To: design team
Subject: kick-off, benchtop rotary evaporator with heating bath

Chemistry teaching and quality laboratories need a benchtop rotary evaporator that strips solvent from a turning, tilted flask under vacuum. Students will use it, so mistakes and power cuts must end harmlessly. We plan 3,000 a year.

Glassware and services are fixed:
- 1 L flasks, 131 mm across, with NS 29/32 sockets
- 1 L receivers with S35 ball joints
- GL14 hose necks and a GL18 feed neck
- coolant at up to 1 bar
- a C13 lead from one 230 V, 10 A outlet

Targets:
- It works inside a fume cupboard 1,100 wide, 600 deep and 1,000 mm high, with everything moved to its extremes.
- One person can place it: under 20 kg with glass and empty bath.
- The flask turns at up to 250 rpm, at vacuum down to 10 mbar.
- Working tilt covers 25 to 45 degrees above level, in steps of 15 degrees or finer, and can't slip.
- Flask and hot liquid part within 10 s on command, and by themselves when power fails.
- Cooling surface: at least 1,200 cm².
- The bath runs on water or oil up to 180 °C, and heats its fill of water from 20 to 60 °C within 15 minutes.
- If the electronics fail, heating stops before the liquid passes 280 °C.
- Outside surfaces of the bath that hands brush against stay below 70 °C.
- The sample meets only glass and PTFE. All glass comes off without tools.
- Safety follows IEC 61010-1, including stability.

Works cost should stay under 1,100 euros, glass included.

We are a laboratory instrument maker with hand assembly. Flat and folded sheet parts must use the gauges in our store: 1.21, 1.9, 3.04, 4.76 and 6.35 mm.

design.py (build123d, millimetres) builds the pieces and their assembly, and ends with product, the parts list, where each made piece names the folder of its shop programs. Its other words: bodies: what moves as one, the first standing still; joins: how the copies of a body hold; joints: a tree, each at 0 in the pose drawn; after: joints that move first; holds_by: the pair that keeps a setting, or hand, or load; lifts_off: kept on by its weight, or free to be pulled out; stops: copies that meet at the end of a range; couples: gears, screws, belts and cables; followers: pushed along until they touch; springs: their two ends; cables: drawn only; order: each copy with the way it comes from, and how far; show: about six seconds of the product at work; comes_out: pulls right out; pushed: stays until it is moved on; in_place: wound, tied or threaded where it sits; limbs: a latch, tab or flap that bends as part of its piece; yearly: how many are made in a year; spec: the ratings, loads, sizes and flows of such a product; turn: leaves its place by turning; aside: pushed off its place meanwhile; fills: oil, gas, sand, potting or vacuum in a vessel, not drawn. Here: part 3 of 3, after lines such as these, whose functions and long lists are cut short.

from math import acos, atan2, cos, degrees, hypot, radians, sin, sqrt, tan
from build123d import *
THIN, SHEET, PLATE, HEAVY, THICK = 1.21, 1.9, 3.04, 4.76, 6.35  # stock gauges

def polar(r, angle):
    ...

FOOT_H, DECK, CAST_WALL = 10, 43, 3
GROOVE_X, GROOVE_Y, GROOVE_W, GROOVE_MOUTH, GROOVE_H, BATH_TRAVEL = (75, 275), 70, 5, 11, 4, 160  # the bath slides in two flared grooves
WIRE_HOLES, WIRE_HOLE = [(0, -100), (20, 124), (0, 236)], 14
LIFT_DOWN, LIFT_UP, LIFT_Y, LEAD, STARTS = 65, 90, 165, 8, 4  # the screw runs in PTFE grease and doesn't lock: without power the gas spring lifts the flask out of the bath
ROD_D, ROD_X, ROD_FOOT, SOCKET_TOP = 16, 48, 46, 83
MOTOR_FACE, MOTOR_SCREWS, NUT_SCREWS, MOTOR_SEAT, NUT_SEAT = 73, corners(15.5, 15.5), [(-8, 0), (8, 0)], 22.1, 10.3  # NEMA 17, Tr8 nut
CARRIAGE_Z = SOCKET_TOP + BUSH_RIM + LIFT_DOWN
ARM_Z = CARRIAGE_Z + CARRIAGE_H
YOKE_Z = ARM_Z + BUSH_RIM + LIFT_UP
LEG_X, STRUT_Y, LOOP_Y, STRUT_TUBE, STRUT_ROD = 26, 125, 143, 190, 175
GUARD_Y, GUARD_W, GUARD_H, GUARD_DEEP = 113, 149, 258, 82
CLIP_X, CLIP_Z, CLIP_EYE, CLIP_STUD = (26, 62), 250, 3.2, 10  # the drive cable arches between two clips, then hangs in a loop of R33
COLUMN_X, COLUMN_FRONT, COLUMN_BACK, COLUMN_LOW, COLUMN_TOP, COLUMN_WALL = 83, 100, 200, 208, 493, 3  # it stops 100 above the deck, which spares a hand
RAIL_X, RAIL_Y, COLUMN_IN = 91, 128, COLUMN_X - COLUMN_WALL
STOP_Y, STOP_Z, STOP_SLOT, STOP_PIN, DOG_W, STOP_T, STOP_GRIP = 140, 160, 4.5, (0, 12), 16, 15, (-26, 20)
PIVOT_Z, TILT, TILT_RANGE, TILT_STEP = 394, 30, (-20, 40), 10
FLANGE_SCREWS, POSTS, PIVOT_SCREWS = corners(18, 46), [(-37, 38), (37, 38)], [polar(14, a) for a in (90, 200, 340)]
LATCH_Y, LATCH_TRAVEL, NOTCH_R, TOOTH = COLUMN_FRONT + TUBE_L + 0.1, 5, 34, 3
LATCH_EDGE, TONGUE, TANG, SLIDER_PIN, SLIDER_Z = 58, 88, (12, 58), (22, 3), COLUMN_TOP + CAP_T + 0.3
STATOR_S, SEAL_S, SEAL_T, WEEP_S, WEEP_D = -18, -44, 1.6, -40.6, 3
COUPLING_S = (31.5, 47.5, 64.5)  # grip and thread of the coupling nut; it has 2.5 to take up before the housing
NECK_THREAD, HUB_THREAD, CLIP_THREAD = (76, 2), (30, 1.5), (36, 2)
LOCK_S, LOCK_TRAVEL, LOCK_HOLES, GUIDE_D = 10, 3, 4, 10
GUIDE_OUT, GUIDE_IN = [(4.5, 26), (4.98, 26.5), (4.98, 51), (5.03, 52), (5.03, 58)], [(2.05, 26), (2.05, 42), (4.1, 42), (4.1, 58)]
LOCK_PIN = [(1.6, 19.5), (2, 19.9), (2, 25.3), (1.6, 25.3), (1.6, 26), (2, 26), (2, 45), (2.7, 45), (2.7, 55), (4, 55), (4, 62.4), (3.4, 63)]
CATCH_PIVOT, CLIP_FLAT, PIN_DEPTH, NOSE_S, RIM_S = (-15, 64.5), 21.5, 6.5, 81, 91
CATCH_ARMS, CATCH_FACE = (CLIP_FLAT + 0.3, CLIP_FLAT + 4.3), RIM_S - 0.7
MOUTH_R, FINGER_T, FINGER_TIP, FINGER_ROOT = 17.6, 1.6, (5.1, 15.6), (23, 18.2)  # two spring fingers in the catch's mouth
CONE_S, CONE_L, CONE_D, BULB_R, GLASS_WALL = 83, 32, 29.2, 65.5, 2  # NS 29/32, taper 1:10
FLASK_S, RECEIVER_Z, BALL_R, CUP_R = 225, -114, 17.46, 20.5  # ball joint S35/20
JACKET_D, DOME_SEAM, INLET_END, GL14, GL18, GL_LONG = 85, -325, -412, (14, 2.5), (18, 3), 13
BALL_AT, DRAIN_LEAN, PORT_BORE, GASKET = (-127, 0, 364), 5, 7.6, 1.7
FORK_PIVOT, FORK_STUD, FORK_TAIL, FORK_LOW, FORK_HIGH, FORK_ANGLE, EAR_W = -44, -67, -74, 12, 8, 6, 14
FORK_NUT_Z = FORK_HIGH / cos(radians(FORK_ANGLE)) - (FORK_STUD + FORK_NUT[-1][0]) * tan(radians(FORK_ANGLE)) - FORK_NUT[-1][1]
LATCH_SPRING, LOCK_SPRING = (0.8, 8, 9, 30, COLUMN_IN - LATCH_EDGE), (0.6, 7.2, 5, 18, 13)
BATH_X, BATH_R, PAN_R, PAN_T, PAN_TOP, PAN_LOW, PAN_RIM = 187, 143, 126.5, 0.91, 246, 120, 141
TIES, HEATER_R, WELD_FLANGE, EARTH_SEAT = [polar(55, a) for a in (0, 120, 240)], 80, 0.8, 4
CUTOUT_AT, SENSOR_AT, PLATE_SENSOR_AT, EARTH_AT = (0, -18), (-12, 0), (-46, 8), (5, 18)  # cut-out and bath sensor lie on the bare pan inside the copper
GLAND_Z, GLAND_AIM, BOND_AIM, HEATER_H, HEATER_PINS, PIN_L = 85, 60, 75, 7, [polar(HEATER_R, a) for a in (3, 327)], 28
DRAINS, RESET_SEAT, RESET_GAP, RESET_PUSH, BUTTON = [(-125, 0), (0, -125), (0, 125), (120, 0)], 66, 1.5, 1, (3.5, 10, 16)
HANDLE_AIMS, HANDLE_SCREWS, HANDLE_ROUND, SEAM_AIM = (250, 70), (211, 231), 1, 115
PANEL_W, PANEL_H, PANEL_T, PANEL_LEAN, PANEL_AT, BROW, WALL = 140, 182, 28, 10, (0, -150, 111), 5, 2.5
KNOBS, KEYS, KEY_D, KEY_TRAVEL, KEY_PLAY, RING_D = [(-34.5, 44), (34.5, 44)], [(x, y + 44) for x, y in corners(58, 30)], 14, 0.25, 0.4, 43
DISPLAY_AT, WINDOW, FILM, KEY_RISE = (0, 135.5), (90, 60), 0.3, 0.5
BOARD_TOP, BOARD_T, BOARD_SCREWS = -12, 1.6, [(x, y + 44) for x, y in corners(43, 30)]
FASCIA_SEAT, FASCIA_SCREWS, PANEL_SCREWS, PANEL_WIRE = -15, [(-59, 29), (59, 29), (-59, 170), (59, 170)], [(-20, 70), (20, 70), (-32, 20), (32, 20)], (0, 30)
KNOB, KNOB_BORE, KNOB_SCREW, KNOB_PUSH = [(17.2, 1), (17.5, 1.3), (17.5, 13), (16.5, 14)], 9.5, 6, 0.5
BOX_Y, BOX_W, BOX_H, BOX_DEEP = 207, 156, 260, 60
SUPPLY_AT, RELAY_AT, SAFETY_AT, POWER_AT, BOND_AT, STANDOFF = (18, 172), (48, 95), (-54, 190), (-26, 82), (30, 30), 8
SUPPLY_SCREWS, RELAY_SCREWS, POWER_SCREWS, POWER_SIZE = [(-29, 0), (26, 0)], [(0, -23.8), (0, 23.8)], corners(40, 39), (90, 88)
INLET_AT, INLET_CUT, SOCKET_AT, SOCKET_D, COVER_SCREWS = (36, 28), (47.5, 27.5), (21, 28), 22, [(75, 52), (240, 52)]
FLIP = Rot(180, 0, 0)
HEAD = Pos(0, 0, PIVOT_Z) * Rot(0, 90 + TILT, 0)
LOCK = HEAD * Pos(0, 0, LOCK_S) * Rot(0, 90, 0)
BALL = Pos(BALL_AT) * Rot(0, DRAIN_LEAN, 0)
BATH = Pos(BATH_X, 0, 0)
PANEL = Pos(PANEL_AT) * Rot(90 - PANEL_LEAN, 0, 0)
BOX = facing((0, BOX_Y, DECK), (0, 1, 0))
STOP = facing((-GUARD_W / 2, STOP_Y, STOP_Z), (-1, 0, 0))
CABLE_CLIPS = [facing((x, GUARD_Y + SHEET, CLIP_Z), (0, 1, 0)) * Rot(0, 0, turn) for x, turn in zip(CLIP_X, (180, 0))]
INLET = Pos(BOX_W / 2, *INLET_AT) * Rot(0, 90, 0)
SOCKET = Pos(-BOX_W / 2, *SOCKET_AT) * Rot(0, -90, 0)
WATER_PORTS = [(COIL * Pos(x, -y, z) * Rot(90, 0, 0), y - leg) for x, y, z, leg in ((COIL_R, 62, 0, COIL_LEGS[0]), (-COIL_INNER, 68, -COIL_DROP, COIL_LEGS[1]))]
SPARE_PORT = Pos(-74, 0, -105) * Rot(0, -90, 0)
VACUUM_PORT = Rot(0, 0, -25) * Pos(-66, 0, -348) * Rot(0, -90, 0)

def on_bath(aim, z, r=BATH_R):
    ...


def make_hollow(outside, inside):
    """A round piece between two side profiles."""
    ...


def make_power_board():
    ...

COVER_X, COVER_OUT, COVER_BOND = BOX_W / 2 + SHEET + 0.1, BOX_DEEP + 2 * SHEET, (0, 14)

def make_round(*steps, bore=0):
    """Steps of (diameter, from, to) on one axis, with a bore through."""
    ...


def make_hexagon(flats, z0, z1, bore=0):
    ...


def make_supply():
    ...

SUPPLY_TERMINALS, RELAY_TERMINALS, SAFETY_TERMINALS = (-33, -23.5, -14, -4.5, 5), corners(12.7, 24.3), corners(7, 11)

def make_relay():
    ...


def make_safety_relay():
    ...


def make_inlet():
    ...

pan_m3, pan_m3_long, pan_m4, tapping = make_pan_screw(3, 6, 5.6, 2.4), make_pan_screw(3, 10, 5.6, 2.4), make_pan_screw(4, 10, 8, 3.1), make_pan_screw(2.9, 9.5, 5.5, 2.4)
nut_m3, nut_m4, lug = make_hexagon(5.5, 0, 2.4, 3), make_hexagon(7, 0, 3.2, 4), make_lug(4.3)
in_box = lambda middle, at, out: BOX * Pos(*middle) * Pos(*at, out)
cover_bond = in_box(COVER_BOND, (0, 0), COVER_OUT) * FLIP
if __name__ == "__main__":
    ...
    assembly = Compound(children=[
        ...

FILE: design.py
        *[BOX * Pos(side * (BOX_W / 2 - SHEET), *p) * Rot(0, -side * 90, 0) * make_round((4.2, -0.9, 0), (6.3, 0, 1.5), bore=3) for side in (-1, 1) for p in COVER_SCREWS],  # Cover nut
        in_box(SUPPLY_AT, (0, 0), SHEET) * make_supply(),  # Power supply-1
        *[in_box(SUPPLY_AT, p, 0) * FLIP * pan_m3 for p in SUPPLY_SCREWS],  # Supply screw
        in_box(RELAY_AT, (0, 0), SHEET) * make_relay(),  # Relay-1
        in_box(SAFETY_AT, (0, 0), SHEET) * make_safety_relay(),  # Safety relay-1
        *[at * make_round((4, 0, 12)) for at in (*[in_box(at, p, 0) for at in (RELAY_AT, SAFETY_AT) for p in RELAY_SCREWS], in_box(BOND_AT, (0, 0), 0), cover_bond)],  # Box stud
        *[in_box(at, p, SHEET + 3) * nut_m4 for at in (RELAY_AT, SAFETY_AT) for p in RELAY_SCREWS],  # Relay nut
        *[in_box(POWER_AT, p, 0) * make_round((4.2, 0, STANDOFF), bore=3) for p in POWER_SCREWS],  # Standoff
        in_box(POWER_AT, (0, 0), STANDOFF) * make_power_board(),  # Power board-1
        *[in_box(POWER_AT, p, STANDOFF + BOARD_T) * pan_m3 for p in POWER_SCREWS],  # Standoff screw
        BOX * INLET * make_inlet(),  # Mains inlet-1
        BOX * SOCKET * make_round((SOCKET_D, -16, 0), (28, 0, 3), (24, 3, 12)),  # Bath socket-1
        BOX * SOCKET * Pos(0, 0, -SHEET) * FLIP * make_hexagon(26, 0, 4, SOCKET_D),  # Socket nut-1
        BOX * SOCKET * make_hollow([(14, 4), (14, 20), (11, 22), (11, 45), (6, 55)], [(12, 4), (12, 12)]),  # Bath plug-1
    ])


def made(material, finish, *names, **more):
    return {name: {"folder": name.lower().replace(" ", "_"), "material": material, "finish": finish, **more} for name in names}


def bought(what, material, finish, grams, **more):
    return {"bought": what, "material": material, "finish": finish, "grams": grams, **more}


def thread(male, size, z0, z1, at=Location()):
    return {"male": male, "d": size[0], "pitch": size[1], "from": spot(at, 0, 0, z0), "to": spot(at, 0, 0, z1)}


def spot(frame, *at):
    return [round(v, 3) for v in (frame * Pos(*at)).position]


def way(frame, *along):
    return [round(v, 6) for v in (frame * Pos(*along)).position - frame.position]


def each(name, last, first=1):
    return [f"{name}-{k}" for k in range(first, last + 1)]


def one(*names):
    return [f"{name}-1" for name in names]


def put(copies, come, travel=40):
    return {"put": [copies if "@" in copies or copies[-1].isdigit() else copies + "-1"] if isinstance(copies, str) else copies, "from": come, "travel": travel}


def group(name, first, *steps):
    return {"group": name, "steps": [{"put": one(first)}, *steps]}


def act(name, joint, grip, at, hold, by, *curve, source="worked"):
    return {"act": name, "joint": joint, "from": curve[0][0], "to": curve[-1][0], "grip": grip + "-1", "at": at, "hold": hold + "-1", "by": by, "curve": curve, "source": source}


def wire(colour, d, *through):
    return {"d": d, "finish": colour + " plastic", "through": [[body, spot(frame, *at), way(frame, *along)] for body, frame, at, along in through]}


def box_wire(colour, a, a_way, *rest):
    """A wire in the electrics box; the rest are places and their directions in turn."""
    return wire(colour, 2.2, ("frame", BOX, a, a_way), *[("frame", BOX, at, along) for at, along in zip(rest[::2], rest[1::2])])


def bath_wire(colour, end, side):
    """A core of the bath cable, from the gland up to a terminal under the pan."""
    return wire(colour, 2.2, ("bath", BATH * on_bath(GLAND_AIM, GLAND_Z), (side, 0, -7), DOWN), ("bath", BATH, (*end[:2], GLAND_Z), UP), ("bath", BATH, end, UP))


WORLD, UP, DOWN, LEFT, RIGHT, AHEAD, BEHIND = Location(), (0, 0, 1), (0, 0, -1), (-1, 0, 0), (1, 0, 0), (0, -1, 0), (0, 1, 0)
FLASK_SIDE, GLASS_SIDE, LOCK_OUT, FACE, BACK = way(HEAD, *UP), way(HEAD, *DOWN), way(LOCK, *UP), way(PANEL, *UP), way(PANEL, *DOWN)
DARK, PALE, BLACK, GLASS, USUAL = "#4a4d55", "#d6d7dc", "#25262a", "borosilicate glass 3.3", "usual values"
M3, M4, M5, M6 = (3, 0.5), (4, 0.7), (5, 0.8), (6, 1)
STEPPER, TORQUE_MOTOR = "NEMA 17 x 60 stepper 24 V 1.7 A, 0.75 N m, with Tr8 x 8 lead screw, 200 long, and nut", "frameless brushless motor 24 V 20 W, 0.5 N m, Hall sensors"
THIN_BEARING, ENCODER = "sealed stainless ball bearing 61806", "EC11 rotary encoder, 20 detents of 10 N mm, push switch 5 N"
STRUT, CUTOUT = "gas spring 6/15, stroke 160, length 353, 180 N, damped to 50 mm/s, M5 ends", "ceramic thermal cut-out 250 C, hand reset, 10 A"
TACT, GLAND, CONNECTOR = "sealed tactile switch 6 mm, 2.5 N", "polyamide cable gland M16 with strain relief", "7-pin panel socket 250 V 10 A, IP67, with nut"
PIVOT_AT, JOINT_AT, RAISED, STOP_CLEAR = [0, 0, PIVOT_Z], list(BALL_AT), {"lift motor": LIFT_UP * 360 / LEAD}, {"depth clamp": 360, "depth": -LIFT_DOWN}
FORK_NUT_TURN = round((FORK_NUT_Z + FORK_LOW) / M4[1] * 360)
FORK_CLAMP = one("Lower fork", "Upper fork", "Fork rivet", "Fork stud", "Fork nut", "Fork spring")
SUPPLY_ENDS = [(SUPPLY_AT[0] - 41, SUPPLY_AT[1] + y, SHEET + 19.5) for y in SUPPLY_TERMINALS]
RELAY_ENDS = [(RELAY_AT[0] + x, RELAY_AT[1] + y, SHEET + 23) for x, y in RELAY_TERMINALS]
SAFETY_ENDS = [(SAFETY_AT[0] + x, SAFETY_AT[1] + y, SHEET + 36) for x, y in SAFETY_TERMINALS]
LIVE, NEUTRAL, EARTH = [spot(INLET, x, y, -32) for x, y in ((-7, -15.5), (7, -15.5), (0, -11.5))]
SOCKET_PINS, BOND_END = [spot(SOCKET, *polar(7, a), -16) for a in range(0, 360, 90)], (BOND_AT[0] + 17, BOND_AT[1], SHEET + 2)
POWER_PLUGS = {"supply": (-20, 36), "relay": (22, 36), "safety": (37, 19), "sensor": (-37, -17), "lift": (-18, -36), "drive": (17, -36), "panel": (37, 2)}
PANEL_PLUGS = {"link": (0, 22), "display": (0, 83)}
PLUG_ENDS = {name: (POWER_AT[0] + x, POWER_AT[1] + y, STANDOFF + BOARD_T) for name, (x, y) in POWER_PLUGS.items()}
BOX_EXIT = lambda plug, x, y: [("frame", BOX, PLUG_ENDS[plug], UP), ("frame", Pos(*WIRE_HOLES[2]), (x, y, DECK + 8), DOWN), ("frame", Pos(*WIRE_HOLES[2]), (x, y, 32), DOWN)]

product = {
    "name": "Benchtop rotary evaporator with heating bath",
    "yearly": 3000,
    "pieces": {
        **made("aluminium A380", DARK + " paint", "Base"),
        **made("aluminium A380", PALE + " paint", "Tilt flange", "Drive housing"),
        **made("aluminium 6063-T6", PALE + " paint", "Column"),
        **made("aluminium 6063-T6", "aluminium", "Carriage"),
        **made("aluminium 5052-H32", PALE + " paint", "Swivel plate", "Bath jacket", "Hatch"),
        **made("aluminium 5052-H32", "aluminium", "Box chassis", "Box cover"),
        **made("galvanised steel DX51D", "zinc steel", "Bottom plate", "Guard"),
        **made("mild steel S235", "zinc steel", "Yoke", "Stop dog", "Spring arm"),
        **made("aluminium 6063-T6", "black anodised", "Stop plate"),
        **made("wear steel 450 HB", "zinc steel", "Index disc", "Latch"),
        **made("free-cutting steel 11SMnPb30", "zinc steel", "Pivot"),
        **made("aluminium 6061-T6", "black anodised", "Motor barrel", threads=[thread(True, NECK_THREAD, -51, -43)]),
        **made("aluminium 6061-T6", "aluminium", "Knob"),
        **made("stainless steel 303", "stainless steel", "Hub", threads=[thread(True, HUB_THREAD, 30, 42)]),
        **made("stainless steel 420", "blackened steel", "Lock pin"),
        **made("brass C360", "brass", "Lock guide"),
        **made("brass C360", "nickel", "Fork nut"),
        **made("stainless steel 304", "stainless steel", "Lower fork", "Upper fork"),
        **made("stainless spring steel 301", "stainless steel", "Latch spring", "Lock spring", "Fork spring"),
        **made("stainless steel 316L", "stainless steel", "Pan"),
        **made("copper", "copper", "Heat spreader"),
        **made("PTFE", BLACK + " plastic", "Vacuum seal", flexible=True),  # the bearing grade with 25% carbon and graphite
        **made("PTFE", "white plastic", "Reset rod"),
        **made("ceramic fibre board", "white felt", "Wall lagging", "Floor lagging"),
        **made("PET", DARK + " plastic", "Overlay", flexible=True),
        **made("acetal (POM)", "white plastic", "Clamping sleeve"),
        **made("PBT-GF30", BLACK + " plastic", "Coupling nut", threads=[thread(False, HUB_THREAD, COUPLING_S[0], 46), thread(True, CLIP_THREAD, *COUPLING_S[1:])]),
        **made("PBT-GF30", BLACK + " plastic", "Flask clip", threads=[thread(False, CLIP_THREAD, 51, 67.5)]),
        **made("PBT-GF30", BLACK + " plastic", "Condenser nut", threads=[thread(False, NECK_THREAD, -42.5, -59.5)]),
        **made("PBT-GF30", "#38383f plastic", "Catch"),
        **made("PP", "#d9d9dc plastic", "Port cap", "Blind cap", threads=[thread(False, GL14, -GL_LONG, GASKET)]),
        **made("PP", BLACK + " plastic", "Vent cap", threads=[thread(False, GL18, -12, GASKET)]),
        **made("PP", "#33353c plastic", "Column cap", "Slider"),
        **made("PC-ABS V0", DARK + " plastic", "Console", "Fascia", "Key"),
        **made("PC-ABS V0", PALE + " plastic", "Panel housing"),
        **made("PC", "white plastic", "Light ring"),
        **made("PPS-GF40", DARK + " plastic", "Bath rim"),
        **made("PBT-GF30 V0", DARK + " plastic", "Bath foot", "Handle"),
        **made(GLASS, "clear", "Vapour tube", "Flask", "Receiver", "Cooling coil"),
        **made(GLASS, "clear", "Condenser", threads=[thread(True, GL14, -GL_LONG, 0, at) for at in (SPARE_PORT, WATER_PORTS[0][0], WATER_PORTS[1][0])]),
        **made(GLASS, "clear", "Condenser dome", threads=[thread(True, GL14, -GL_LONG, 0, VACUUM_PORT), thread(True, GL18, INLET_END + GL_LONG, INLET_END)]),
        **made("FR4", "green", "Panel board", "Power board"),
        # Screws of lift, tilt and drive, and the bath's tie nuts, go in with thread lock; earth nuts on bare sheet are serrated
        **{name: {"bought": standard} for standard, names in {
            "ISO7045 M3x6": ["Motor screw", "Barrel screw", "Supply screw", "Standoff screw", "Cover screw", "Hatch screw"], "ISO7045 M3x10": ["Lift nut screw"],
            "ISO7045 M4x10": ["Foot screw", "Deck screw", "Carriage screw", "Earth screw"], "ISO10642 M4x12": ["Top screw", "Flange screw", "Housing screw"],
            "ISO4762 M5x10": ["Disc screw"], "ISO4762 M5x16": ["Swivel screw", "Arm screw"], "ISO7040 M5": ["Arm nut"], "ISO4762 M6x16": ["Rod screw"],
            "TAPPING 2.9x9.5": ["Panel screw", "Fascia screw", "Board screw"], "TAPPING 2.9x13": ["Handle screw"], "CLINCH M3": ["Cover nut"], "ISO4026 M4x10": ["Knob set screw"],
            "ISO4032 M3": ["Pan nut"], "ISO4032 M4": ["Tie nut", "Seat nut", "Earth nut", "Relay nut", "Clip nut"], "STUD M4x10": ["Stop pin", "Clip stud"], "STUD M4x25": ["Stop stud"], "DIN315 M4": ["Wing nut"], "DIN6799 3.2": ["Lock clip"],
            "RIVET 3x26": ["Fork rivet"], "STUD M4x20": ["Fork stud"], "STUD M4x12": ["Box stud"], "STANDOFF M3x8": ["Standoff"]}.items() for name in names},
        "Rubber foot": bought("rubber foot 20 x 10 with steel washer", "rubber", "black rubber", 4),
        "Grommet": bought("slit rubber grommet for a 14 mm hole", "rubber", "black rubber", 1),
        "Lift motor": bought(STEPPER, "steel", "black paint", 480, threads=[thread(False, M3, 0, -4.5, Pos(*p)) for p in MOTOR_SCREWS]),
        "Lead screw": bought(STEPPER, "stainless steel 304", "stainless steel", 67, threads=[thread(True, (8, LEAD / STARTS), 3, 200)]),
        "Lift nut": bought(STEPPER, "brass", "brass", 14, threads=[thread(False, (8, LEAD / STARTS), -5, 10)]),
        "Gas spring rod": bought(STRUT, "steel C45", "chrome", 40, threads=[thread(True, M5, 0, -8)]),
        "Gas spring tube": bought(STRUT, "mild steel S235", "black paint", 90, threads=[thread(True, M5, 0, 11)]),
        "Drive socket": bought("8-pin M8 panel connector 30 V 1.5 A, moulded on its flexing cable", "brass", "nickel", 9, threads=[thread(True, (8, 1), 0, 14)]),
        "Drive socket nut": bought("panel nut M8 x 1", "brass", "nickel", 1.3, threads=[thread(False, (8, 1), 0, 3)]),
        "Drive plug": bought("8-pin M8 cable plug 30 V 1.5 A, screw ring, on the motor's lead", "PA6", "black plastic", 5, threads=[thread(False, (8, 1), 8.5, 14)]),  # it passes the pivot's bushes
        "Guide rod": bought("ground chromed shaft 16 x 349, ends tapped M6", "hardened shaft steel", "chrome", 440,
                            threads=[thread(False, M6, ROD_FOOT, ROD_FOOT + 16), thread(False, M6, YOKE_Z, YOKE_Z - 16)]),
        "Rod bush": bought("flanged plain bush 16 x 18 x 17, flange 24, plastic", "filled pa6 with solid lubricant", "dark grey plastic", 1.6),
        "Pivot bush": bought("flanged plain bush 40 x 44 x 30, flange 52, plastic", "filled pa6 with solid lubricant", "dark grey plastic", 13),
        "Wing screw": bought("wing knob screw M5 x 75, brass tip", "stainless steel 304", "#33353c plastic", 16, threads=[thread(True, M5, -2, -77)]),
        "Shoulder screw": bought("hexagon socket shoulder screw M4 x 6, shoulder 5.5 x 3.3, locking patch", "steel", "zinc steel", 3, threads=[thread(True, M4, 0, -6)]),
        "Slider pin": bought("slotted spring pin ISO 8752 3 x 10", "stainless spring steel 301", "stainless steel", 0.4),  # it stands out at the rear, for pliers
        "Cable clip": bought("nylon P-clip 4 mm, 10 wide, M4, black", "PA6", "black plastic", 0.5),
        "Catch pin": bought("half-knurled pin 4 x 10 for plastics", "stainless steel 303", "blackened steel", 1),
        "Cable bush": bought("open cable bush for a 16 mm hole", "PA6", "black plastic", 0.5),
        "Drive stator": bought(TORQUE_MOTOR, "laminated silicon steel", "copper", 140),
        "Drive rotor": bought(TORQUE_MOTOR, "steel ring with neodymium magnets", "nickel", 54),
        "Bearing outer ring": bought(THIN_BEARING, "stainless steel 440C", "ground steel", 13),
        "Bearing inner ring": bought(THIN_BEARING, "stainless steel 440C", "ground steel", 12),
        "Flange ring": bought("garter spring 41 x 7, wire 0.8", "stainless spring steel 301", "stainless steel", 12),
        "Lip spring": bought("garter spring 20.5 x 2, wire 0.3, 1.5 N", "stainless spring steel 301", "stainless steel", 0.7),
        "Port gasket": bought("GL14 sealing ring, PTFE over face and bore", "silicone", "white rubber", 0.3),  # the vapour meets no silicone
        "Port blank": bought("GL14 cap liner, PTFE faced", "silicone", "white rubber", 0.4),
        "Vent liner": bought("GL18 cap liner, PTFE faced", "silicone", "white rubber", 0.6),
        "Heater": bought("tubular ring heater 230 V 1300 W, 160 across", "stainless steel 304", "stainless steel", 140),
        "Cut-out": bought(CUTOUT, "steatite ceramic", "white ceramic", 8),
        "Reset button": bought(CUTOUT, "steatite ceramic", "white ceramic", 0.2),
        **dict.fromkeys(("Bath sensor", "Plate sensor"), bought("Pt1000 temperature sensor in a ring lug, 400 C", "stainless steel 304", "stainless steel", 1.2)),
        "Lagging washer": bought("push-on retaining washer for an 8 mm shaft", "stainless spring steel 301", "stainless steel", 0.6),
        "Toothed washer": bought("toothed lock washer DIN 6798 A 4.3", "stainless spring steel 301", "stainless steel", 0.15),
        "Tie spacer": bought("steatite spacer sleeve 8 x 4.3 x 60, ends ground", "steatite ceramic", "white ceramic", 6),  # it keeps the heat of the pan off the foot
        "Earth lug": bought("bare ring terminal M4 for earth, nickel plated, for 340 C", "copper", "nickel", 1),
        **{name: bought(f"weld stud M{size[0]} x {length}", "stainless steel 304", "stainless steel", length * size[0] ** 2 / 165, threads=[thread(True, size, WELD_FLANGE, length)])
           for name, size, length in (("Pan stud", M3, 8), ("Earth stud", M4, 10), ("Tie stud", M4, 70))},
        "Gland": bought(GLAND, "PA6", "black plastic", 6, threads=[thread(True, (16, 1.5), 0, -8)]),
        "Gland nut": bought("lock nut M16 x 1.5", "PA6", "black plastic", 1, threads=[thread(False, (16, 1.5), 0, 4)]),
        "Display": bought("3.5 inch LCD module, SPI, 5 V 0.5 W", "glass", "#050506 plastic", 50),
        "Encoder": bought(ENCODER, "zinc steel", "zinc steel", 4.5),
        "Encoder shaft": bought(ENCODER, "aluminium", "aluminium", 1),
        **dict.fromkeys(("Encoder dome", "Detent spring"), bought(ENCODER, "stainless spring steel 301", "stainless steel", 0.025, flexible=True)),
        "Key switch": bought(TACT, "PA6", "black plastic", 0.25),
        "Key plunger": bought(TACT, "PA6", "black plastic", 0.05),
        "Power supply": bought("caged power supply 230 V to 24 V 50 W", "aluminium", "aluminium", 230, threads=[thread(False, M3, 0, 5, Pos(*p)) for p in SUPPLY_SCREWS]),
        "Relay": bought("zero-crossing solid state relay 230 V 25 A, 5 V control", "aluminium", "white plastic", 103),
        "Safety relay": bought("flanged power relay 230 V 30 A, normally open, coil 24 V 1 W", "PBT-GF30 V0", "black plastic", 33),  # in series with the other; it drops 5 K over the set value
        "Mains inlet": bought("snap-in C14 mains inlet with two-pole switch and 10 A fuse", "PA6", "black plastic", 30),
        "Bath socket": bought(CONNECTOR, "PA6", "black plastic", 15, threads=[thread(True, (SOCKET_D, 1), 0, -16), thread(True, (24, 1), 3, 12)]),
        "Socket nut": bought("panel nut M22 x 1", "brass", "nickel", 5, threads=[thread(False, (SOCKET_D, 1), 0, 4)]),
        "Bath plug": bought("7-pin cable plug 250 V 10 A, IP67, screw ring", "PA6", "black plastic", 25, threads=[thread(False, (24, 1), 4, 12)]),
    },
    "bodies": {
        "frame": one("Base"),
        "lead screw": one("Lead screw"),
        "column": one("Carriage", "Lift nut", "Column", "Column cap", "Tilt flange", "Pivot bush", "Latch spring", "Hatch", "Spring arm", "Gas spring tube", "Arm nut",
                      "Drive socket", "Drive socket nut", "Drive plug") + each("Rod bush", 4) + each("Lift nut screw", 2)
        + each("Carriage screw", 4) + each("Top screw", 4) + each("Flange screw", 4) + each("Shoulder screw", 2) + each("Arm screw", 2) + each("Hatch screw", 3),
        "depth stop": one("Stop dog", "Stop pin", "Stop stud", "Stop plate"),
        "wing nut": one("Wing nut"),
        "latch": one("Latch", "Slider", "Slider pin"),
        "wing screw": one("Wing screw"),
        "head": one("Pivot", "Index disc", "Swivel plate", "Drive housing", "Motor barrel", "Drive stator", "Lock guide", "Lock spring", "Vacuum seal", "Condenser", "Condenser dome",
                    "Cooling coil", "Lip spring", "Flange ring", "Condenser nut", "Port blank", "Blind cap") + each("Cable bush", 2) + each("Disc screw", 3) + each("Swivel screw", 3) + each("Housing screw", 4) + each("Barrel screw", 3)
        + each("Bearing outer ring", 2) + each("Port cap", 3) + each("Port gasket", 3),
        "spindle": one("Hub", "Drive rotor", "Vapour tube", "Clamping sleeve", "Coupling nut") + each("Bearing inner ring", 2),
        "lock": one("Lock pin", "Lock clip"),
        "clip": one("Flask clip") + each("Catch pin", 2),
        "catch": one("Catch"),
        "flask": one("Flask"),
        "vent cap": one("Vent cap", "Vent liner"),
        "receiver": one("Receiver"),
        "clamp": one("Lower fork", "Fork rivet", "Fork stud", "Fork spring"),
        "jaw": one("Upper fork"),
        "fork nut": one("Fork nut"),
        "bath": one("Bath foot", "Pan", "Bath rim", "Bath jacket", "Heat spreader", "Heater", "Cut-out", "Bath sensor", "Earth stud", "Seat nut", "Earth screw", "Gland", "Gland nut") + each("Handle", 2)
        + one("Plate sensor", "Wall lagging", "Floor lagging", "Toothed washer") + each("Lagging washer", 3)
        + each("Handle screw", 4) + each("Pan stud", 4) + each("Pan nut", 4) + each("Tie stud", 3) + each("Tie spacer", 3) + each("Tie nut", 3) + each("Earth lug", 2) + each("Earth nut", 2),
        "reset rod": one("Reset rod"),
        "reset button": one("Reset button"),
        **{f"knob {k}": [f"Encoder shaft-{k}", f"Knob-{k}", f"Knob set screw-{k}"] for k in (1, 2)},
        **{f"key {k}": [f"Key plunger-{k}", f"Key-{k}"] for k in range(1, 5)},  # a key lies between its plunger and the overlay
    },
    "joins": [
        *[[bush, "Carriage-1", "press"] for bush in each("Rod bush", 4)],
        ["Pivot bush-1", "Tilt flange-1", "press"], ["Slider pin-1", "Latch-1", "press"], ["Lock guide-1", "Drive housing-1", "press"], ["Lock clip-1", "Lock pin-1", "snap"],
        ["Drive stator-1", "Motor barrel-1", "glue"], ["Drive rotor-1", "Hub-1", "glue"], *[[stud, "Guard-1", "press"] for stud in each("Clip stud", 2)],
        *[[ring, "Hub-1", "press"] for ring in each("Bearing inner ring", 2)],
        ["Clamping sleeve-1", "Vapour tube-1", "snap"],  # the bead only locates it; it grips as a collet once the coupling nut wedges it
        ["Vent liner-1", "Vent cap-1", "press"],  # it lies behind the thread's last turn
        *[[pin, "Flask clip-1", "press"] for pin in each("Catch pin", 2)],
        ["Cooling coil-1", "Condenser-1", "weld"], ["Condenser dome-1", "Condenser-1", "weld"],  # fused in the flame
        ["Fork stud-1", "Lower fork-1", "press"], ["Stop pin-1", "Stop dog-1", "press"], ["Stop stud-1", "Stop dog-1", "press"],
        ["Cable bush-1", "Index disc-1", "press"], ["Cable bush-2", "Swivel plate-1", "press"],  # they are slit, and spring into their holes
        ["Heater-1", "Heat spreader-1", "braze"], ["Heat spreader-1", "Pan-1", "braze"],  # the heater's ends are sealed after the furnace
        ["Bath rim-1", "Pan-1", "glue"], ["Bath rim-1", "Bath jacket-1", "glue"],  # two beads of 250 C silicone keep spills out of the heater's room
        ["Wall lagging-1", "Bath jacket-1", "glue"], *[[f"Lagging washer-{k}", f"Tie spacer-{k}", "press"] for k in (1, 2, 3)],
        *[[stud, "Pan-1", "weld"] for stud in each("Pan stud", 4) + each("Tie stud", 3) + one("Earth stud")],  # capacitor-discharge stud welds
        *[[piece, "Fascia-1", "glue"] for piece in one("Display", "Overlay") + each("Light ring", 2)],  # on double-sided tape
        *[[part, "Panel board-1", "solder"] for part in each("Encoder", 2) + each("Key switch", 4)],
        *[[part, "Box chassis-1", "press"] for part in each("Box stud", 5) + each("Standoff", 4) + each("Cover nut", 4)], ["Box stud-6", "Box cover-1", "press"],
        ["Mains inlet-1", "Box chassis-1", "snap"],
    ],
    "joints": [
        {"name": "lift motor", "type": "hinge", "on": "frame", "moves": "lead screw", "at": [0, LIFT_Y, MOTOR_FACE], "axis": DOWN,
         "range": [-LIFT_DOWN * 360 / LEAD, LIFT_UP * 360 / LEAD], "after": STOP_CLEAR},
        {"name": "lift", "type": "slide", "on": "frame", "moves": "column", "at": [0, LIFT_Y, CARRIAGE_Z], "axis": UP, "range": [-LIFT_DOWN, LIFT_UP], "after": STOP_CLEAR},
        {"name": "depth", "type": "slide", "on": "frame", "moves": "depth stop", "at": spot(STOP, 0, 0, 0), "axis": UP, "range": [-LIFT_DOWN, LIFT_UP],
         "after": {**RAISED, "depth clamp": 360}, "holds_by": one("Stop dog", "Guard")},
        {"name": "depth clamp", "type": "screw", "on": "depth stop", "moves": "wing nut", "at": spot(STOP, 0, 0, 0), "axis": LEFT, "pitch": M4[1], "range": [0, 3240], "comes_out": True},
        {"name": "latch", "type": "slide", "on": "column", "moves": "latch", "at": [0, LATCH_Y, PIVOT_Z + POSTS[0][1]], "axis": RIGHT, "range": [0, LATCH_TRAVEL]},
        {"name": "tilt clamp", "type": "screw", "on": "column", "moves": "wing screw", "at": [0, RAIL_Y, PIVOT_Z], "axis": RIGHT, "pitch": M5[1], "range": [0, 4680], "comes_out": True},
        {"name": "tilt", "type": "hinge", "on": "column", "moves": "head", "at": [0, COLUMN_FRONT, PIVOT_Z], "axis": BEHIND, "range": TILT_RANGE,
         "after": {"latch": LATCH_TRAVEL, "tilt clamp": 360, **RAISED, "bath": BATH_TRAVEL}, "holds_by": one("Latch", "Index disc")},
        {"name": "spin", "type": "hinge", "on": "head", "moves": "spindle", "at": PIVOT_AT, "axis": FLASK_SIDE},
        {"name": "lock", "type": "slide", "on": "head", "moves": "lock", "at": spot(LOCK, 0, 0, 40), "axis": way(LOCK, *DOWN), "range": [0, LOCK_TRAVEL]},
        {"name": "clip", "type": "screw", "on": "spindle", "moves": "clip", "at": PIVOT_AT, "axis": FLASK_SIDE, "pitch": CLIP_THREAD[1], "range": [0, 2880], "comes_out": True,
         "after": RAISED},  # it ends with the shut catch on the flask's rim; its first turn back frees the catch and its second pushes the flask off
        {"name": "catch", "type": "hinge", "on": "clip", "moves": "catch", "at": spot(HEAD, CATCH_PIVOT[0], 0, CATCH_PIVOT[1]), "axis": AHEAD, "range": [0, 120],
         "after": {"clip": 360}, "holds_by": "hand"},  # open, it swings freely; shut, its fingers hold it on the flask's neck while the clip turns
        {"name": "flask", "type": "slide", "on": "spindle", "moves": "flask", "at": spot(HEAD, 0, 0, CONE_S), "axis": FLASK_SIDE, "range": [0, CONE_L + 3], "comes_out": True,
         "after": {**RAISED, "clip": 360, "catch": 90}, "holds_by": one("Flask", "Vapour tube")},  # seated, the taper and the catch hold it; off its seat it is in the hand
        {"name": "vent", "type": "screw", "on": "head", "moves": "vent cap", "at": spot(HEAD, 0, 0, INLET_END), "axis": GLASS_SIDE, "pitch": GL18[1], "range": [0, 1620], "comes_out": True},
        {"name": "clamp", "type": "slide", "on": "head", "moves": "clamp", "at": JOINT_AT, "axis": way(BALL, *LEFT), "range": [0, 45], "comes_out": True, "after": {"fork nut": 1800, "jaw": 7}},
        {"name": "fork nut", "type": "screw", "on": "clamp", "moves": "fork nut", "at": spot(BALL, FORK_STUD, 0, 0), "axis": way(BALL, *DOWN), "pitch": M4[1], "range": [0, FORK_NUT_TURN]},
        {"name": "jaw", "type": "hinge", "on": "clamp", "moves": "jaw", "at": spot(BALL, FORK_PIVOT, 0, 0), "axis": AHEAD, "range": [0, 7], "after": {"fork nut": 1800}},
        {"name": "receiver", "type": "slide", "on": "head", "moves": "receiver", "at": JOINT_AT, "axis": way(BALL, *DOWN), "range": [0, 20], "comes_out": True,
         "after": {"fork nut": 1800, "jaw": 7, "clamp": 45}, "holds_by": one("Lower fork", "Receiver")},  # it also swivels on its ball
        {"name": "bath", "type": "slide", "on": "frame", "moves": "bath", "at": [BATH_X, 0, DECK], "axis": RIGHT, "range": [0, BATH_TRAVEL], "lifts_off": True, "after": RAISED},
        {"name": "reset", "type": "slide", "on": "bath", "moves": "reset rod", "at": spot(BATH, *CUTOUT_AT, RESET_SEAT), "axis": UP, "range": [0, RESET_GAP + RESET_PUSH], "holds_by": "hand"},
        {"name": "reset button", "type": "slide", "on": "bath", "moves": "reset button", "at": spot(BATH, *CUTOUT_AT, PAN_LOW - BUTTON[1]), "axis": UP, "range": [0, RESET_PUSH]},
        *[{"name": f"knob {k}", "type": "turn-slide", "on": "frame", "moves": f"knob {k}", "at": spot(PANEL, *p), "axis": FACE,
           "range": {"slide": [-KNOB_PUSH, 0], "turn": [0, 360]}} for k, p in enumerate(KNOBS, 1)],  # they turn on without end
        *[{"name": f"key {k}", "type": "slide", "on": "frame", "moves": f"key {k}", "at": spot(PANEL, *p), "axis": BACK, "range": [0, KEY_TRAVEL]} for k, p in enumerate(KEYS, 1)],
    ],
    "stops": [{"joint": joint, "at": at, "between": pair} for joint, at, pair in [
        ("lift", -LIFT_DOWN, one("Rod bush", "Base")), ("lift", LIFT_UP, ["Rod bush-2", "Yoke-1"]),
        ("depth", -LIFT_DOWN, one("Stop stud", "Guard")), ("depth", LIFT_UP, one("Stop pin", "Guard")),
        ("reset", 0, one("Reset rod", "Bath foot")), ("reset button", RESET_PUSH, one("Reset button", "Cut-out")),
        ("latch", 0, one("Latch", "Index disc")), ("latch", LATCH_TRAVEL, one("Latch", "Column")),
        *[("tilt", end, one("Index disc", "Latch")) for end in TILT_RANGE], ("tilt clamp", 0, one("Wing screw", "Pivot")),
        ("lock", 0, one("Lock clip", "Lock guide")), ("lock", LOCK_TRAVEL, one("Lock pin", "Lock guide")),
        ("bath", 0, one("Bath foot", "Base")), ("bath", BATH_TRAVEL, one("Bath foot", "Base")),
        ("clip", 0, one("Catch", "Flask")), ("catch", 0, one("Catch", "Flask")), ("fork nut", FORK_NUT_TURN, one("Fork nut", "Lower fork")),
        ("flask", 0, one("Flask", "Vapour tube")), ("receiver", 0, one("Receiver", "Condenser")), ("clamp", 0, one("Lower fork", "Receiver")), ("jaw", 0, one("Upper fork", "Condenser")),
        *[(f"key {k}", 0, [f"Key-{k}", "Overlay-1"]) for k in range(1, 5)], *[(f"key {k}", KEY_TRAVEL, [f"Key plunger-{k}", f"Key switch-{k}"]) for k in range(1, 5)],
        *[(f"knob {k}.slide", -KNOB_PUSH, [f"Encoder shaft-{k}", f"Encoder-{k}"]) for k in (1, 2)]]],
    "couples": [{"follows": "lift", "drive": "lift motor", "ratio": LEAD / 360, "starts": STARTS, "between": one("Lift nut", "Lead screw")}],
    "followers": [{"joint": "reset button", "between": one("Reset button", "Reset rod"), "toward": -1}, {"joint": "flask", "between": one("Flask", "Flask clip"), "pushed": True},
                  *[{"joint": f"finger {k}", "between": [f"finger {k}", "Flask-1"], "toward": -1} for k in (1, 2)]],
    "limbs": [{"name": f"finger {k}", "of": "Catch-1", "box": [[FINGER_TIP[0] - 0.5, min(0, y), CATCH_FACE - 1], [FINGER_ROOT[0] - 1, max(0, y), CATCH_FACE + 5]],
               "at": spot(HEAD, FINGER_ROOT[0] - 1, y - side * FINGER_T, CATCH_FACE + 2), "axis": way(HEAD, 0, 0, -side), "range": [0, 4.5]}
              for k, side in ((1, -1), (2, 1)) for y in [side * (FINGER_ROOT[1] + 1.5 * FINGER_T)]],
    "springs": [
        {"copy": "Latch spring-1", "from": ["latch", [LATCH_EDGE, LATCH_Y + PLATE / 2, PIVOT_Z + TONGUE]], "to": ["column", [COLUMN_IN, LATCH_Y + PLATE / 2, PIVOT_Z + TONGUE]]},
        {"copy": "Lock spring-1", "from": ["head", spot(LOCK, 0, 0, GUIDE_IN[1][1])], "to": ["lock", spot(LOCK, 0, 0, GUIDE_IN[1][1] + LOCK_SPRING[4])]},
        {"copy": "Fork spring-1", "from": ["clamp", spot(BALL, FORK_PIVOT - 9.6, 0, -11.3)], "to": ["jaw", spot(BALL, FORK_PIVOT - 12.3, 0, 13.2)]},
    ],
    "cables": [
        # White wires are two-core and grey ones multi-core; those in the bath are heat-proof; earth wires that share a stud share one lug
        box_wire("brown", LIVE, LEFT, (10, 90, 45), BEHIND, SUPPLY_ENDS[4], DOWN),
        box_wire("blue", NEUTRAL, LEFT, (6, 90, 41), BEHIND, SUPPLY_ENDS[3], DOWN),
        box_wire("green", BOND_END, UP, (2, 90, 37), BEHIND, SUPPLY_ENDS[2], DOWN),
        box_wire("green", EARTH, LEFT, (40, 28, 12), DOWN, BOND_END, DOWN),
        box_wire("green", BOND_END, UP, (32, 12, 30), UP, (COVER_BOND[0] + 15, COVER_BOND[1], COVER_OUT - SHEET - 4), UP),
        box_wire("brown", LIVE, LEFT, (42, 60, 46), BEHIND, RELAY_ENDS[1], DOWN),
        box_wire("brown", RELAY_ENDS[0], UP, (-20, 150, 52), BEHIND, SAFETY_ENDS[2], DOWN),
        box_wire("brown", SAFETY_ENDS[3], UP, (-69, 150, 46), AHEAD, (-62, 55, 44), AHEAD, SOCKET_PINS[0], LEFT),
        box_wire("blue", NEUTRAL, LEFT, SOCKET_PINS[3], LEFT),
        box_wire("green", BOND_END, UP, (20, 22, 10), LEFT, SOCKET_PINS[2], LEFT),
        box_wire("grey", PLUG_ENDS["sensor"], UP, (-52, 42, 28), AHEAD, SOCKET_PINS[1], LEFT),
        *[box_wire(colour, end, UP, PLUG_ENDS[plug], DOWN) for plug, ends in (("supply", SUPPLY_ENDS[:2]), ("relay", RELAY_ENDS[2:]), ("safety", SAFETY_ENDS[:2])) for colour, end in zip(("red", "black"), ends)],
        wire("grey", 4, *BOX_EXIT("lift", -2.2, -1.3), ("frame", WORLD, (2, 205, 15), AHEAD), ("frame", WORLD, (2, LIFT_Y + 21.2, 15), AHEAD)),
        wire("grey", 4, *BOX_EXIT("panel", 0, 2.5), ("frame", WORLD, (-27, 205, 15), AHEAD), ("frame", WORLD, (-27, 130, 15), AHEAD), ("frame", WORLD, (0, -75, 15), AHEAD),
             ("frame", Pos(*WIRE_HOLES[0]), (0, 0, 36), UP), ("frame", Pos(*WIRE_HOLES[0]), (0, 0, 110), UP), ("frame", PANEL, (*PANEL_WIRE, -PANEL_T), UP),
             ("frame", PANEL, (*PANEL_PLUGS["link"], BOARD_TOP - BOARD_T), UP)),
        wire("grey", 4, *BOX_EXIT("drive", 2.2, -1.3), ("frame", WORLD, (27, 205, 15), AHEAD), ("frame", WORLD, (26, 138, 15), AHEAD), ("frame", Pos(*WIRE_HOLES[1]), (0, 0, 36), UP),
             *[("frame", at, (0, 0, CLIP_EYE), AHEAD) for at in CABLE_CLIPS], ("frame", WORLD, (CLIP_X[1], GUARD_Y + SHEET + CLIP_EYE, 190), DOWN),
             ("frame", WORLD, (CLIP_X[1] / 2, 130.5, 157), (-0.93, 0.37, 0)), ("frame", WORLD, (0, LOOP_Y, 190), UP), ("column", WORLD, (0, LOOP_Y, ARM_Z - 18), UP)),

        wire("grey", 4, ("column", WORLD, (0, LOOP_Y, ARM_Z + 40), UP), ("column", WORLD, (0, 158, 380), UP), ("column", WORLD, (0, 142, PIVOT_Z), AHEAD),
             ("head", WORLD, (0, 70, PIVOT_Z), AHEAD), ("head", HEAD, (0, 25, STATOR_S + 17), DOWN)),
        wire("grey", 3, ("frame", PANEL, (*PANEL_PLUGS["display"], BOARD_TOP), UP), ("frame", PANEL, (0, DISPLAY_AT[1] - 33, -6), BEHIND)),
        # The bath cable lies in a loop on the bench, which pays out as the bath slides
        wire("black", 8, ("frame", BOX * SOCKET, (0, 0, 55), UP), ("frame", WORLD, (190, 285, 30), (0.2, 0.8, -0.55)), ("frame", WORLD, (245, 335, 5), RIGHT), ("frame", WORLD, (305, 255, 30), (0, -0.9, 0.45)),
             *[("bath", BATH * on_bath(GLAND_AIM, GLAND_Z), (0, 0, out), DOWN) for out in (24, -7)]),
        bath_wire("brown", (CUTOUT_AT[0], CUTOUT_AT[1] + 6, PAN_LOW - 22), -1), bath_wire("blue", (*HEATER_PINS[0], PAN_LOW - SHEET - PIN_L), -2.5),
        bath_wire("green", (EARTH_AT[0] + 15, EARTH_AT[1], PAN_LOW - EARTH_SEAT - 4), 2.5), bath_wire("white", (SENSOR_AT[0] + 15, SENSOR_AT[1], PAN_LOW - 4.8), 1),
        bath_wire("white", (PLATE_SENSOR_AT[0] + 17, PLATE_SENSOR_AT[1], PAN_LOW - SHEET - 4), 0),
        wire("brown", 2.2, ("bath", BATH, (CUTOUT_AT[0], CUTOUT_AT[1] - 6, PAN_LOW - 22), DOWN), ("bath", BATH, (*HEATER_PINS[1], PAN_LOW - SHEET - PIN_L), UP)),
        wire("green", 2.2, ("bath", BATH, (EARTH_AT[0] + 15, EARTH_AT[1], PAN_LOW - EARTH_SEAT - 4), DOWN), ("bath", BATH * on_bath(BOND_AIM, GLAND_Z), (0, -15, -5.2), UP)),
    ],
    "order": [
        {"put": one("Base")}, put(each("Grommet", 3), UP), put(one("Lift motor", "Lead screw"), DOWN, 260), put(each("Motor screw", 4), UP),
        group("guard", "Guard", put(each("Clip stud", 2), AHEAD), put(each("Cable clip", 2), BEHIND), put(each("Clip nut", 2), BEHIND),
              group("dog", "Stop dog", put(one("Stop pin", "Stop stud"), RIGHT)), {"put": ["@dog"], "path": [[25, 0, 0], [0, 80, 0]]}, put("Stop plate", LEFT), put("Wing nut", LEFT)),
        put("@guard", UP), {"put": each("Deck screw", 2), "path": [[0, 0, 60], [0, 100, 0]]}, put(each("Guide rod", 2), UP), put(["Rod screw-1", "Rod screw-3"], DOWN), put(one("Gas spring rod", "Gas spring tube"), UP),
        group("carriage", "Carriage", put(["Rod bush-1", "Rod bush-3"], DOWN), put(["Rod bush-2", "Rod bush-4"], UP), put("Lift nut", DOWN), put(each("Lift nut screw", 2), DOWN),
              put("Spring arm", UP), put(each("Arm screw", 2), UP), put("Drive socket", DOWN, 20), put("Drive socket nut", UP)),
        put("@carriage", UP, 260), put("Arm nut", UP), put("Yoke", UP), put(["Rod screw-2", "Rod screw-4"], UP),  # the yoke's screws push the gas spring in by 2
        put("Console", UP), put(each("Deck screw", 6, 5), UP, 90), put("Panel housing", FACE), put(each("Panel screw", 4), FACE),
        group("board", "Panel board", put(each("Encoder", 2) + each("Encoder shaft", 2) + each("Encoder dome", 2) + each("Detent spring", 4) + each("Key switch", 4) + each("Key plunger", 4), FACE)),
        group("fascia", "Fascia", put(one("Display") + each("Light ring", 2) + each("Key", 4), BACK), put("@board", BACK), put(each("Board screw", 4), BACK),
              put("Overlay", FACE), put(each("Knob", 2), FACE), put(each("Knob set screw", 2), way(PANEL, *AHEAD), 20)),
        put("@fascia", FACE), put(each("Fascia screw", 4), BACK, 120),
        put("Bottom plate", DOWN), put(each("Rubber foot", 6), DOWN), put(each("Foot screw", 6), DOWN),  # the three cables through the base are laid first, small plug ahead
        group("hub", "Hub", put("Drive rotor", GLASS_SIDE), put(one("Bearing inner ring", "Bearing outer ring"), GLASS_SIDE), put(["Bearing inner ring-2", "Bearing outer ring-2"], FLASK_SIDE)),
        group("barrel", "Motor barrel", put("Drive stator", FLASK_SIDE)),
        group("lock", "Lock guide", put("Lock spring", LOCK_OUT), put("Lock pin", LOCK_OUT, 50), put("Lock clip", AHEAD)),
        group("swivel", "Swivel plate", put("Pivot", BEHIND), put(each("Swivel screw", 3) + ["Cable bush-2"], AHEAD)),
        group("drive", "Drive housing", put("@hub", GLASS_SIDE, 90), put("@lock", LOCK_OUT, 50), put("@barrel", GLASS_SIDE, 50), put(each("Barrel screw", 3), GLASS_SIDE, 8),
              put("@swivel", BEHIND), put(each("Housing screw", 4), BEHIND)),
        group("column", "Column", put("Tilt flange", AHEAD, 50), put(each("Flange screw", 4), AHEAD),
              put("Pivot bush", AHEAD), put("@drive", AHEAD, 60), put("Index disc", UP, 150), put(each("Disc screw", 3) + one("Cable bush"), BEHIND, 15),
              group("latch", "Latch", put("Latch spring", RIGHT)), {"put": ["@latch"], "path": [[0, 12, 0], [0, 0, 130]]}, put(each("Shoulder screw", 2), BEHIND, 15), put("Wing screw", RIGHT, 90)),
        put("@column", UP, 240), put(each("Carriage screw", 4), BEHIND, 12), {"put": one("Drive plug"), "path": [[0, 0, 8], [0, 28, 0], [0, 0, 80], [0, 60, 0]]},
        put("Hatch", BEHIND), put(each("Hatch screw", 3), BEHIND), put("Column cap", UP), put(each("Top screw", 4), UP), put("Slider", UP), put("Slider pin", BEHIND),
        group("box", "Box chassis", put(each("Box stud", 5) + each("Standoff", 4), AHEAD), put(each("Cover nut", 2), LEFT), put(each("Cover nut", 4, 3), RIGHT),
              put(one("Power supply", "Relay", "Safety relay", "Power board") + ["Earth lug-3"], BEHIND, 70),
              put(each("Supply screw", 2), AHEAD), put(each("Relay nut", 4) + each("Standoff screw", 4) + ["Earth nut-3"], BEHIND, 70),
              put("Mains inlet", LEFT), put("Bath socket", RIGHT), put("Socket nut", LEFT, 20)),
        put("@box", UP), put(each("Deck screw", 4, 3), UP, 15),
        group("cover", "Box cover", put("Box stud-6", BEHIND), put("Earth lug-4", AHEAD), put("Earth nut-4", AHEAD)),
        put("@cover", BEHIND, 70), put(each("Cover screw", 2), RIGHT), put(each("Cover screw", 4, 3), LEFT),
        group("pan", "Pan", put("Heat spreader", DOWN), put("Heater", DOWN)),
        group("jacket", "Bath jacket", put("Bath rim", UP),
              *[step for k, a in enumerate(HANDLE_AIMS, 1) for step in (put(f"Handle-{k}", (*polar(1, a), 0)), put(each("Handle screw", 2 * k, 2 * k - 1), (*polar(-1, a), 0)))],
              put("Wall lagging", DOWN, 160), put("Gland", (*polar(1, GLAND_AIM), 0)), put("Gland nut", (*polar(-1, GLAND_AIM), 0)),
              put("Earth screw", (*polar(1, BOND_AIM), 0)), *[put(copy, (*polar(-1, BOND_AIM), 0)) for copy in ("Toothed washer", "Earth lug-2", "Earth nut-2")]),
        group("foot", "Bath foot", put("Reset rod", UP)),
        {"group": "bath", "steps": [{"put": ["@pan"]}, put(each("Pan stud", 4) + each("Tie stud", 3) + one("Earth stud"), DOWN), put("Seat nut", DOWN), put(one("Cut-out", "Reset button", "Bath sensor", "Plate sensor", "Earth lug"), DOWN),
                                    put(each("Pan nut", 4) + one("Earth nut") + each("Tie spacer", 3), DOWN), put("Floor lagging", DOWN, 70), put(each("Lagging washer", 3), DOWN, 60),
                                    put("@jacket", DOWN, 220), put("@foot", DOWN, 60), put(each("Tie nut", 3), DOWN)]},
        {"put": ["@bath"], "path": [[0, 0, 5], [260, 0, 0]]}, put("Bath plug", RIGHT),
        group("tube", "Vapour tube", put("Flask clip", GLASS_SIDE, 170), put("Coupling nut", GLASS_SIDE, 150), put("Clamping sleeve", GLASS_SIDE, 140),
              put("Catch", FLASK_SIDE, 70), put("Catch pin-1", BEHIND), put("Catch pin-2", AHEAD)),
        put("@tube", FLASK_SIDE, 125), group("seal", "Vacuum seal", {"put": one("Lip spring"), "in_place": "opened"}), put("@seal", GLASS_SIDE),
        group("condenser", "Condenser", put("Cooling coil", GLASS_SIDE, 220), put("Condenser dome", GLASS_SIDE), put("Condenser nut", FLASK_SIDE), {"put": one("Flange ring"), "in_place": "opened"},
              *[put(copy, way(HEAD * at, *UP)) for k, at in enumerate((WATER_PORTS[0][0], WATER_PORTS[1][0], VACUUM_PORT, SPARE_PORT), 1)
                for copy in ((f"Port gasket-{k}", f"Port cap-{k}") if k < 4 else ("Port blank", "Blind cap"))],
              group("vent", "Vent cap", put("Vent liner", FLASK_SIDE)), put("@vent", GLASS_SIDE)),
        put("@condenser", GLASS_SIDE),
        group("fork clamp", "Lower fork", put("Fork stud", way(BALL, *DOWN)), put("Fork nut", way(BALL, *UP)), put("Fork spring", way(BALL, *UP)), put("Upper fork", way(BALL, *UP)),
              put("Fork rivet", AHEAD)),
        {"put": ["@fork clamp"], "path": [way(BALL, 0, 0, 5), way(BALL, -60, 0, 0)]},
        {**put("Receiver", way(BALL, *DOWN), 60), "aside": dict.fromkeys(FORK_CLAMP, way(BALL, -45, 0, 12.6))},  # in use the clamp is squeezed open and slid over ball and cup
        {**put("Flask", FLASK_SIDE, 34), "aside": dict.fromkeys(("Catch-1", "finger 1", "finger 2"), way(HEAD, -55, 0, 0))},  # the catch is swung up on its pins
    ],
    "show": [{"light": True, "seconds": 0.4}, {"move": {"lift motor": 80 * 360 / LEAD, "depth clamp": 360}, "seconds": 1.4}, {"move": {"depth": -45}, "seconds": 0.5},
             {"move": {"depth clamp": 0}, "seconds": 0.3}, {"move": {"lift motor": -45 * 360 / LEAD}, "seconds": 2}, {"move": {"spin": 1080}, "seconds": 2, "steady": True}],
    "fills": [{"in": "Pan-1", "of": "water", "litres": 4.5}],
    "spec": {
        "size": [709, 452, 629], "grams": 17800, "volts": 230, "watts": 1400, "ip": 20, "rpm": 280, "hot": {"Heater-1": 300},
        "mates": [["Vapour tube-1", "NS 29/32 cone"], ["Flask-1", "NS 29/32 socket"], ["Condenser-1", "GL14 neck"], ["Blind cap-1", "GL14 cap"],
                  ["Condenser dome-1", "GL18 neck"], ["Vent cap-1", "GL18 cap"]],
        "wetted": one("Flask", "Vapour tube", "Vacuum seal", "Condenser", "Condenser dome", "Cooling coil", "Receiver"),  # and the PTFE on the caps' liners and sealing rings
        "meets": ["water", "ethanol", "acetone", "autoclave"], "range_c": [-20, 210],
        "work": [{"drive": "lift motor", "by": "motor", "out": "lift", "travel": LIFT_DOWN + LIFT_UP, "newtons": 180, "rated": 450}],  # at 25 mm/s; it pulls down against the gas spring, and holds by its current
        "loads": [{"on": "Flask-1", "newtons": 7, "at": spot(HEAD, 0, 0, FLASK_S)}, {"on": "Receiver-1", "newtons": 10}, {"in": "Cooling coil-1", "bar": 1}],  # flask half full, receiver full
        "flows": [
            {"of": "water", "bar": 1, "in": spot(HEAD * WATER_PORTS[0][0], 0, 0, -2), "out": spot(HEAD * WATER_PORTS[1][0], 0, 0, -2), "bore": 6},
            {"of": "solvent vapour", "in": spot(HEAD, 0, 0, CONE_S + CONE_L + 5), "out": spot(HEAD * VACUUM_PORT, 0, 0, -2), "bore": 6},
            {"of": "ethanol", "in": spot(BALL, 0, 0, 45), "out": spot(BALL, 0, 0, -45), "bore": 15},
        ],
        "acts": [
            act("ground joint", "flask", "Flask", spot(HEAD, 0, -16, 116), "Coupling nut", [one("Flask", "Vapour tube")], [CONE_L + 3, 1.5], [1, 2.5], [0, 15], source=USUAL),
            act("swing the catch shut", "catch", "Catch", spot(HEAD, CATCH_PIVOT[0], -CATCH_ARMS[1], RIM_S), "Flask", [one("Catch", "Flask")], [90, -0.1], [22, -0.1], [14, 4.5], [8, 2.5], [2, -0.2], [0, 0.5]),
            act("hold the hub lock", "lock", "Lock pin", spot(LOCK, 0, 0, LOCK_PIN[-1][1]), "Drive housing", one("Lock spring"), [0, 4], [LOCK_TRAVEL, 6.5]),
            act("tighten the flask clip", "clip", "Flask clip", spot(HEAD, 26, 0, 60), "Lock pin", [one("Flask clip", "Coupling nut"), one("Catch", "Flask")], [360, 10], [20, 15], [0, 400]),
            act("spring clamp", "jaw", "Upper fork", spot(BALL * Rot(0, FORK_ANGLE, 0), FORK_STUD, 0, FORK_HIGH + SHEET), "Lower fork", one("Fork spring"), [0, 11], [7, 12.5]),
            act("slide the bath", "bath", "Handle", spot(BATH * on_bath(HANDLE_AIMS[0], 212, 165), 0, 0, 0), "Base", [one("Bath foot", "Base")], [BATH_TRAVEL, 22], [150, 18], [0, 18]),
            act("release the tilt", "latch", "Slider", [30, LATCH_Y + PLATE / 2, SLIDER_Z + 15], "Condenser", one("Latch spring") + [one("Latch", "Shoulder screw")], [0, 11], [LATCH_TRAVEL, 18]),
            act("tilt the head", "tilt", "Condenser", spot(HEAD, JACKET_D / 2, 0, -250), "Slider", [one("Pivot", "Pivot bush"), "weight of the glass"], [0, 6], [20, 5]),
            act("set the depth stop", "depth", "Stop plate", spot(STOP, 0, -20, STOP_T / 2), "Base", [one("Stop dog", "Guard")], [-LIFT_DOWN, 0.6], [LIFT_UP, 0.6]),
            act("key press", "key 1", "Key", spot(PANEL, *KEYS[0], KEY_RISE), "Base", ["snap dome of the bought switch", "embossed film"], [0, 0.3], [0.15, 4], [0.2, 3.3], [KEY_TRAVEL, 5.5], source=USUAL),
            act("push the knob", "knob 1.slide", "Knob", spot(PANEL, *KNOBS[0], KNOB[-1][1]), "Base", ["Encoder dome-1", "push switch of the bought encoder"], [0, 0.5], [-0.3, 5], [-0.45, 3], [-KNOB_PUSH, 6]),
            act("knob detent", "knob 1.turn", "Knob", spot(PANEL, KNOBS[0][0], KNOBS[0][1] + KNOB[-1][0], KNOB[-1][1]), "Base", [[part, "Encoder shaft-1"] for part in each("Detent spring", 2) + one("Encoder")],
                [0, 0], [6, 12], [9, 2], [12, -7], [18, 0]),
            act("screw cap", "vent", "Vent cap", spot(HEAD, 13, 0, INLET_END - 7), "Condenser", [one("Vent liner", "Condenser dome")], [0, 300], [36, 20], [1440, 10], source=USUAL),
        ],
    },
}
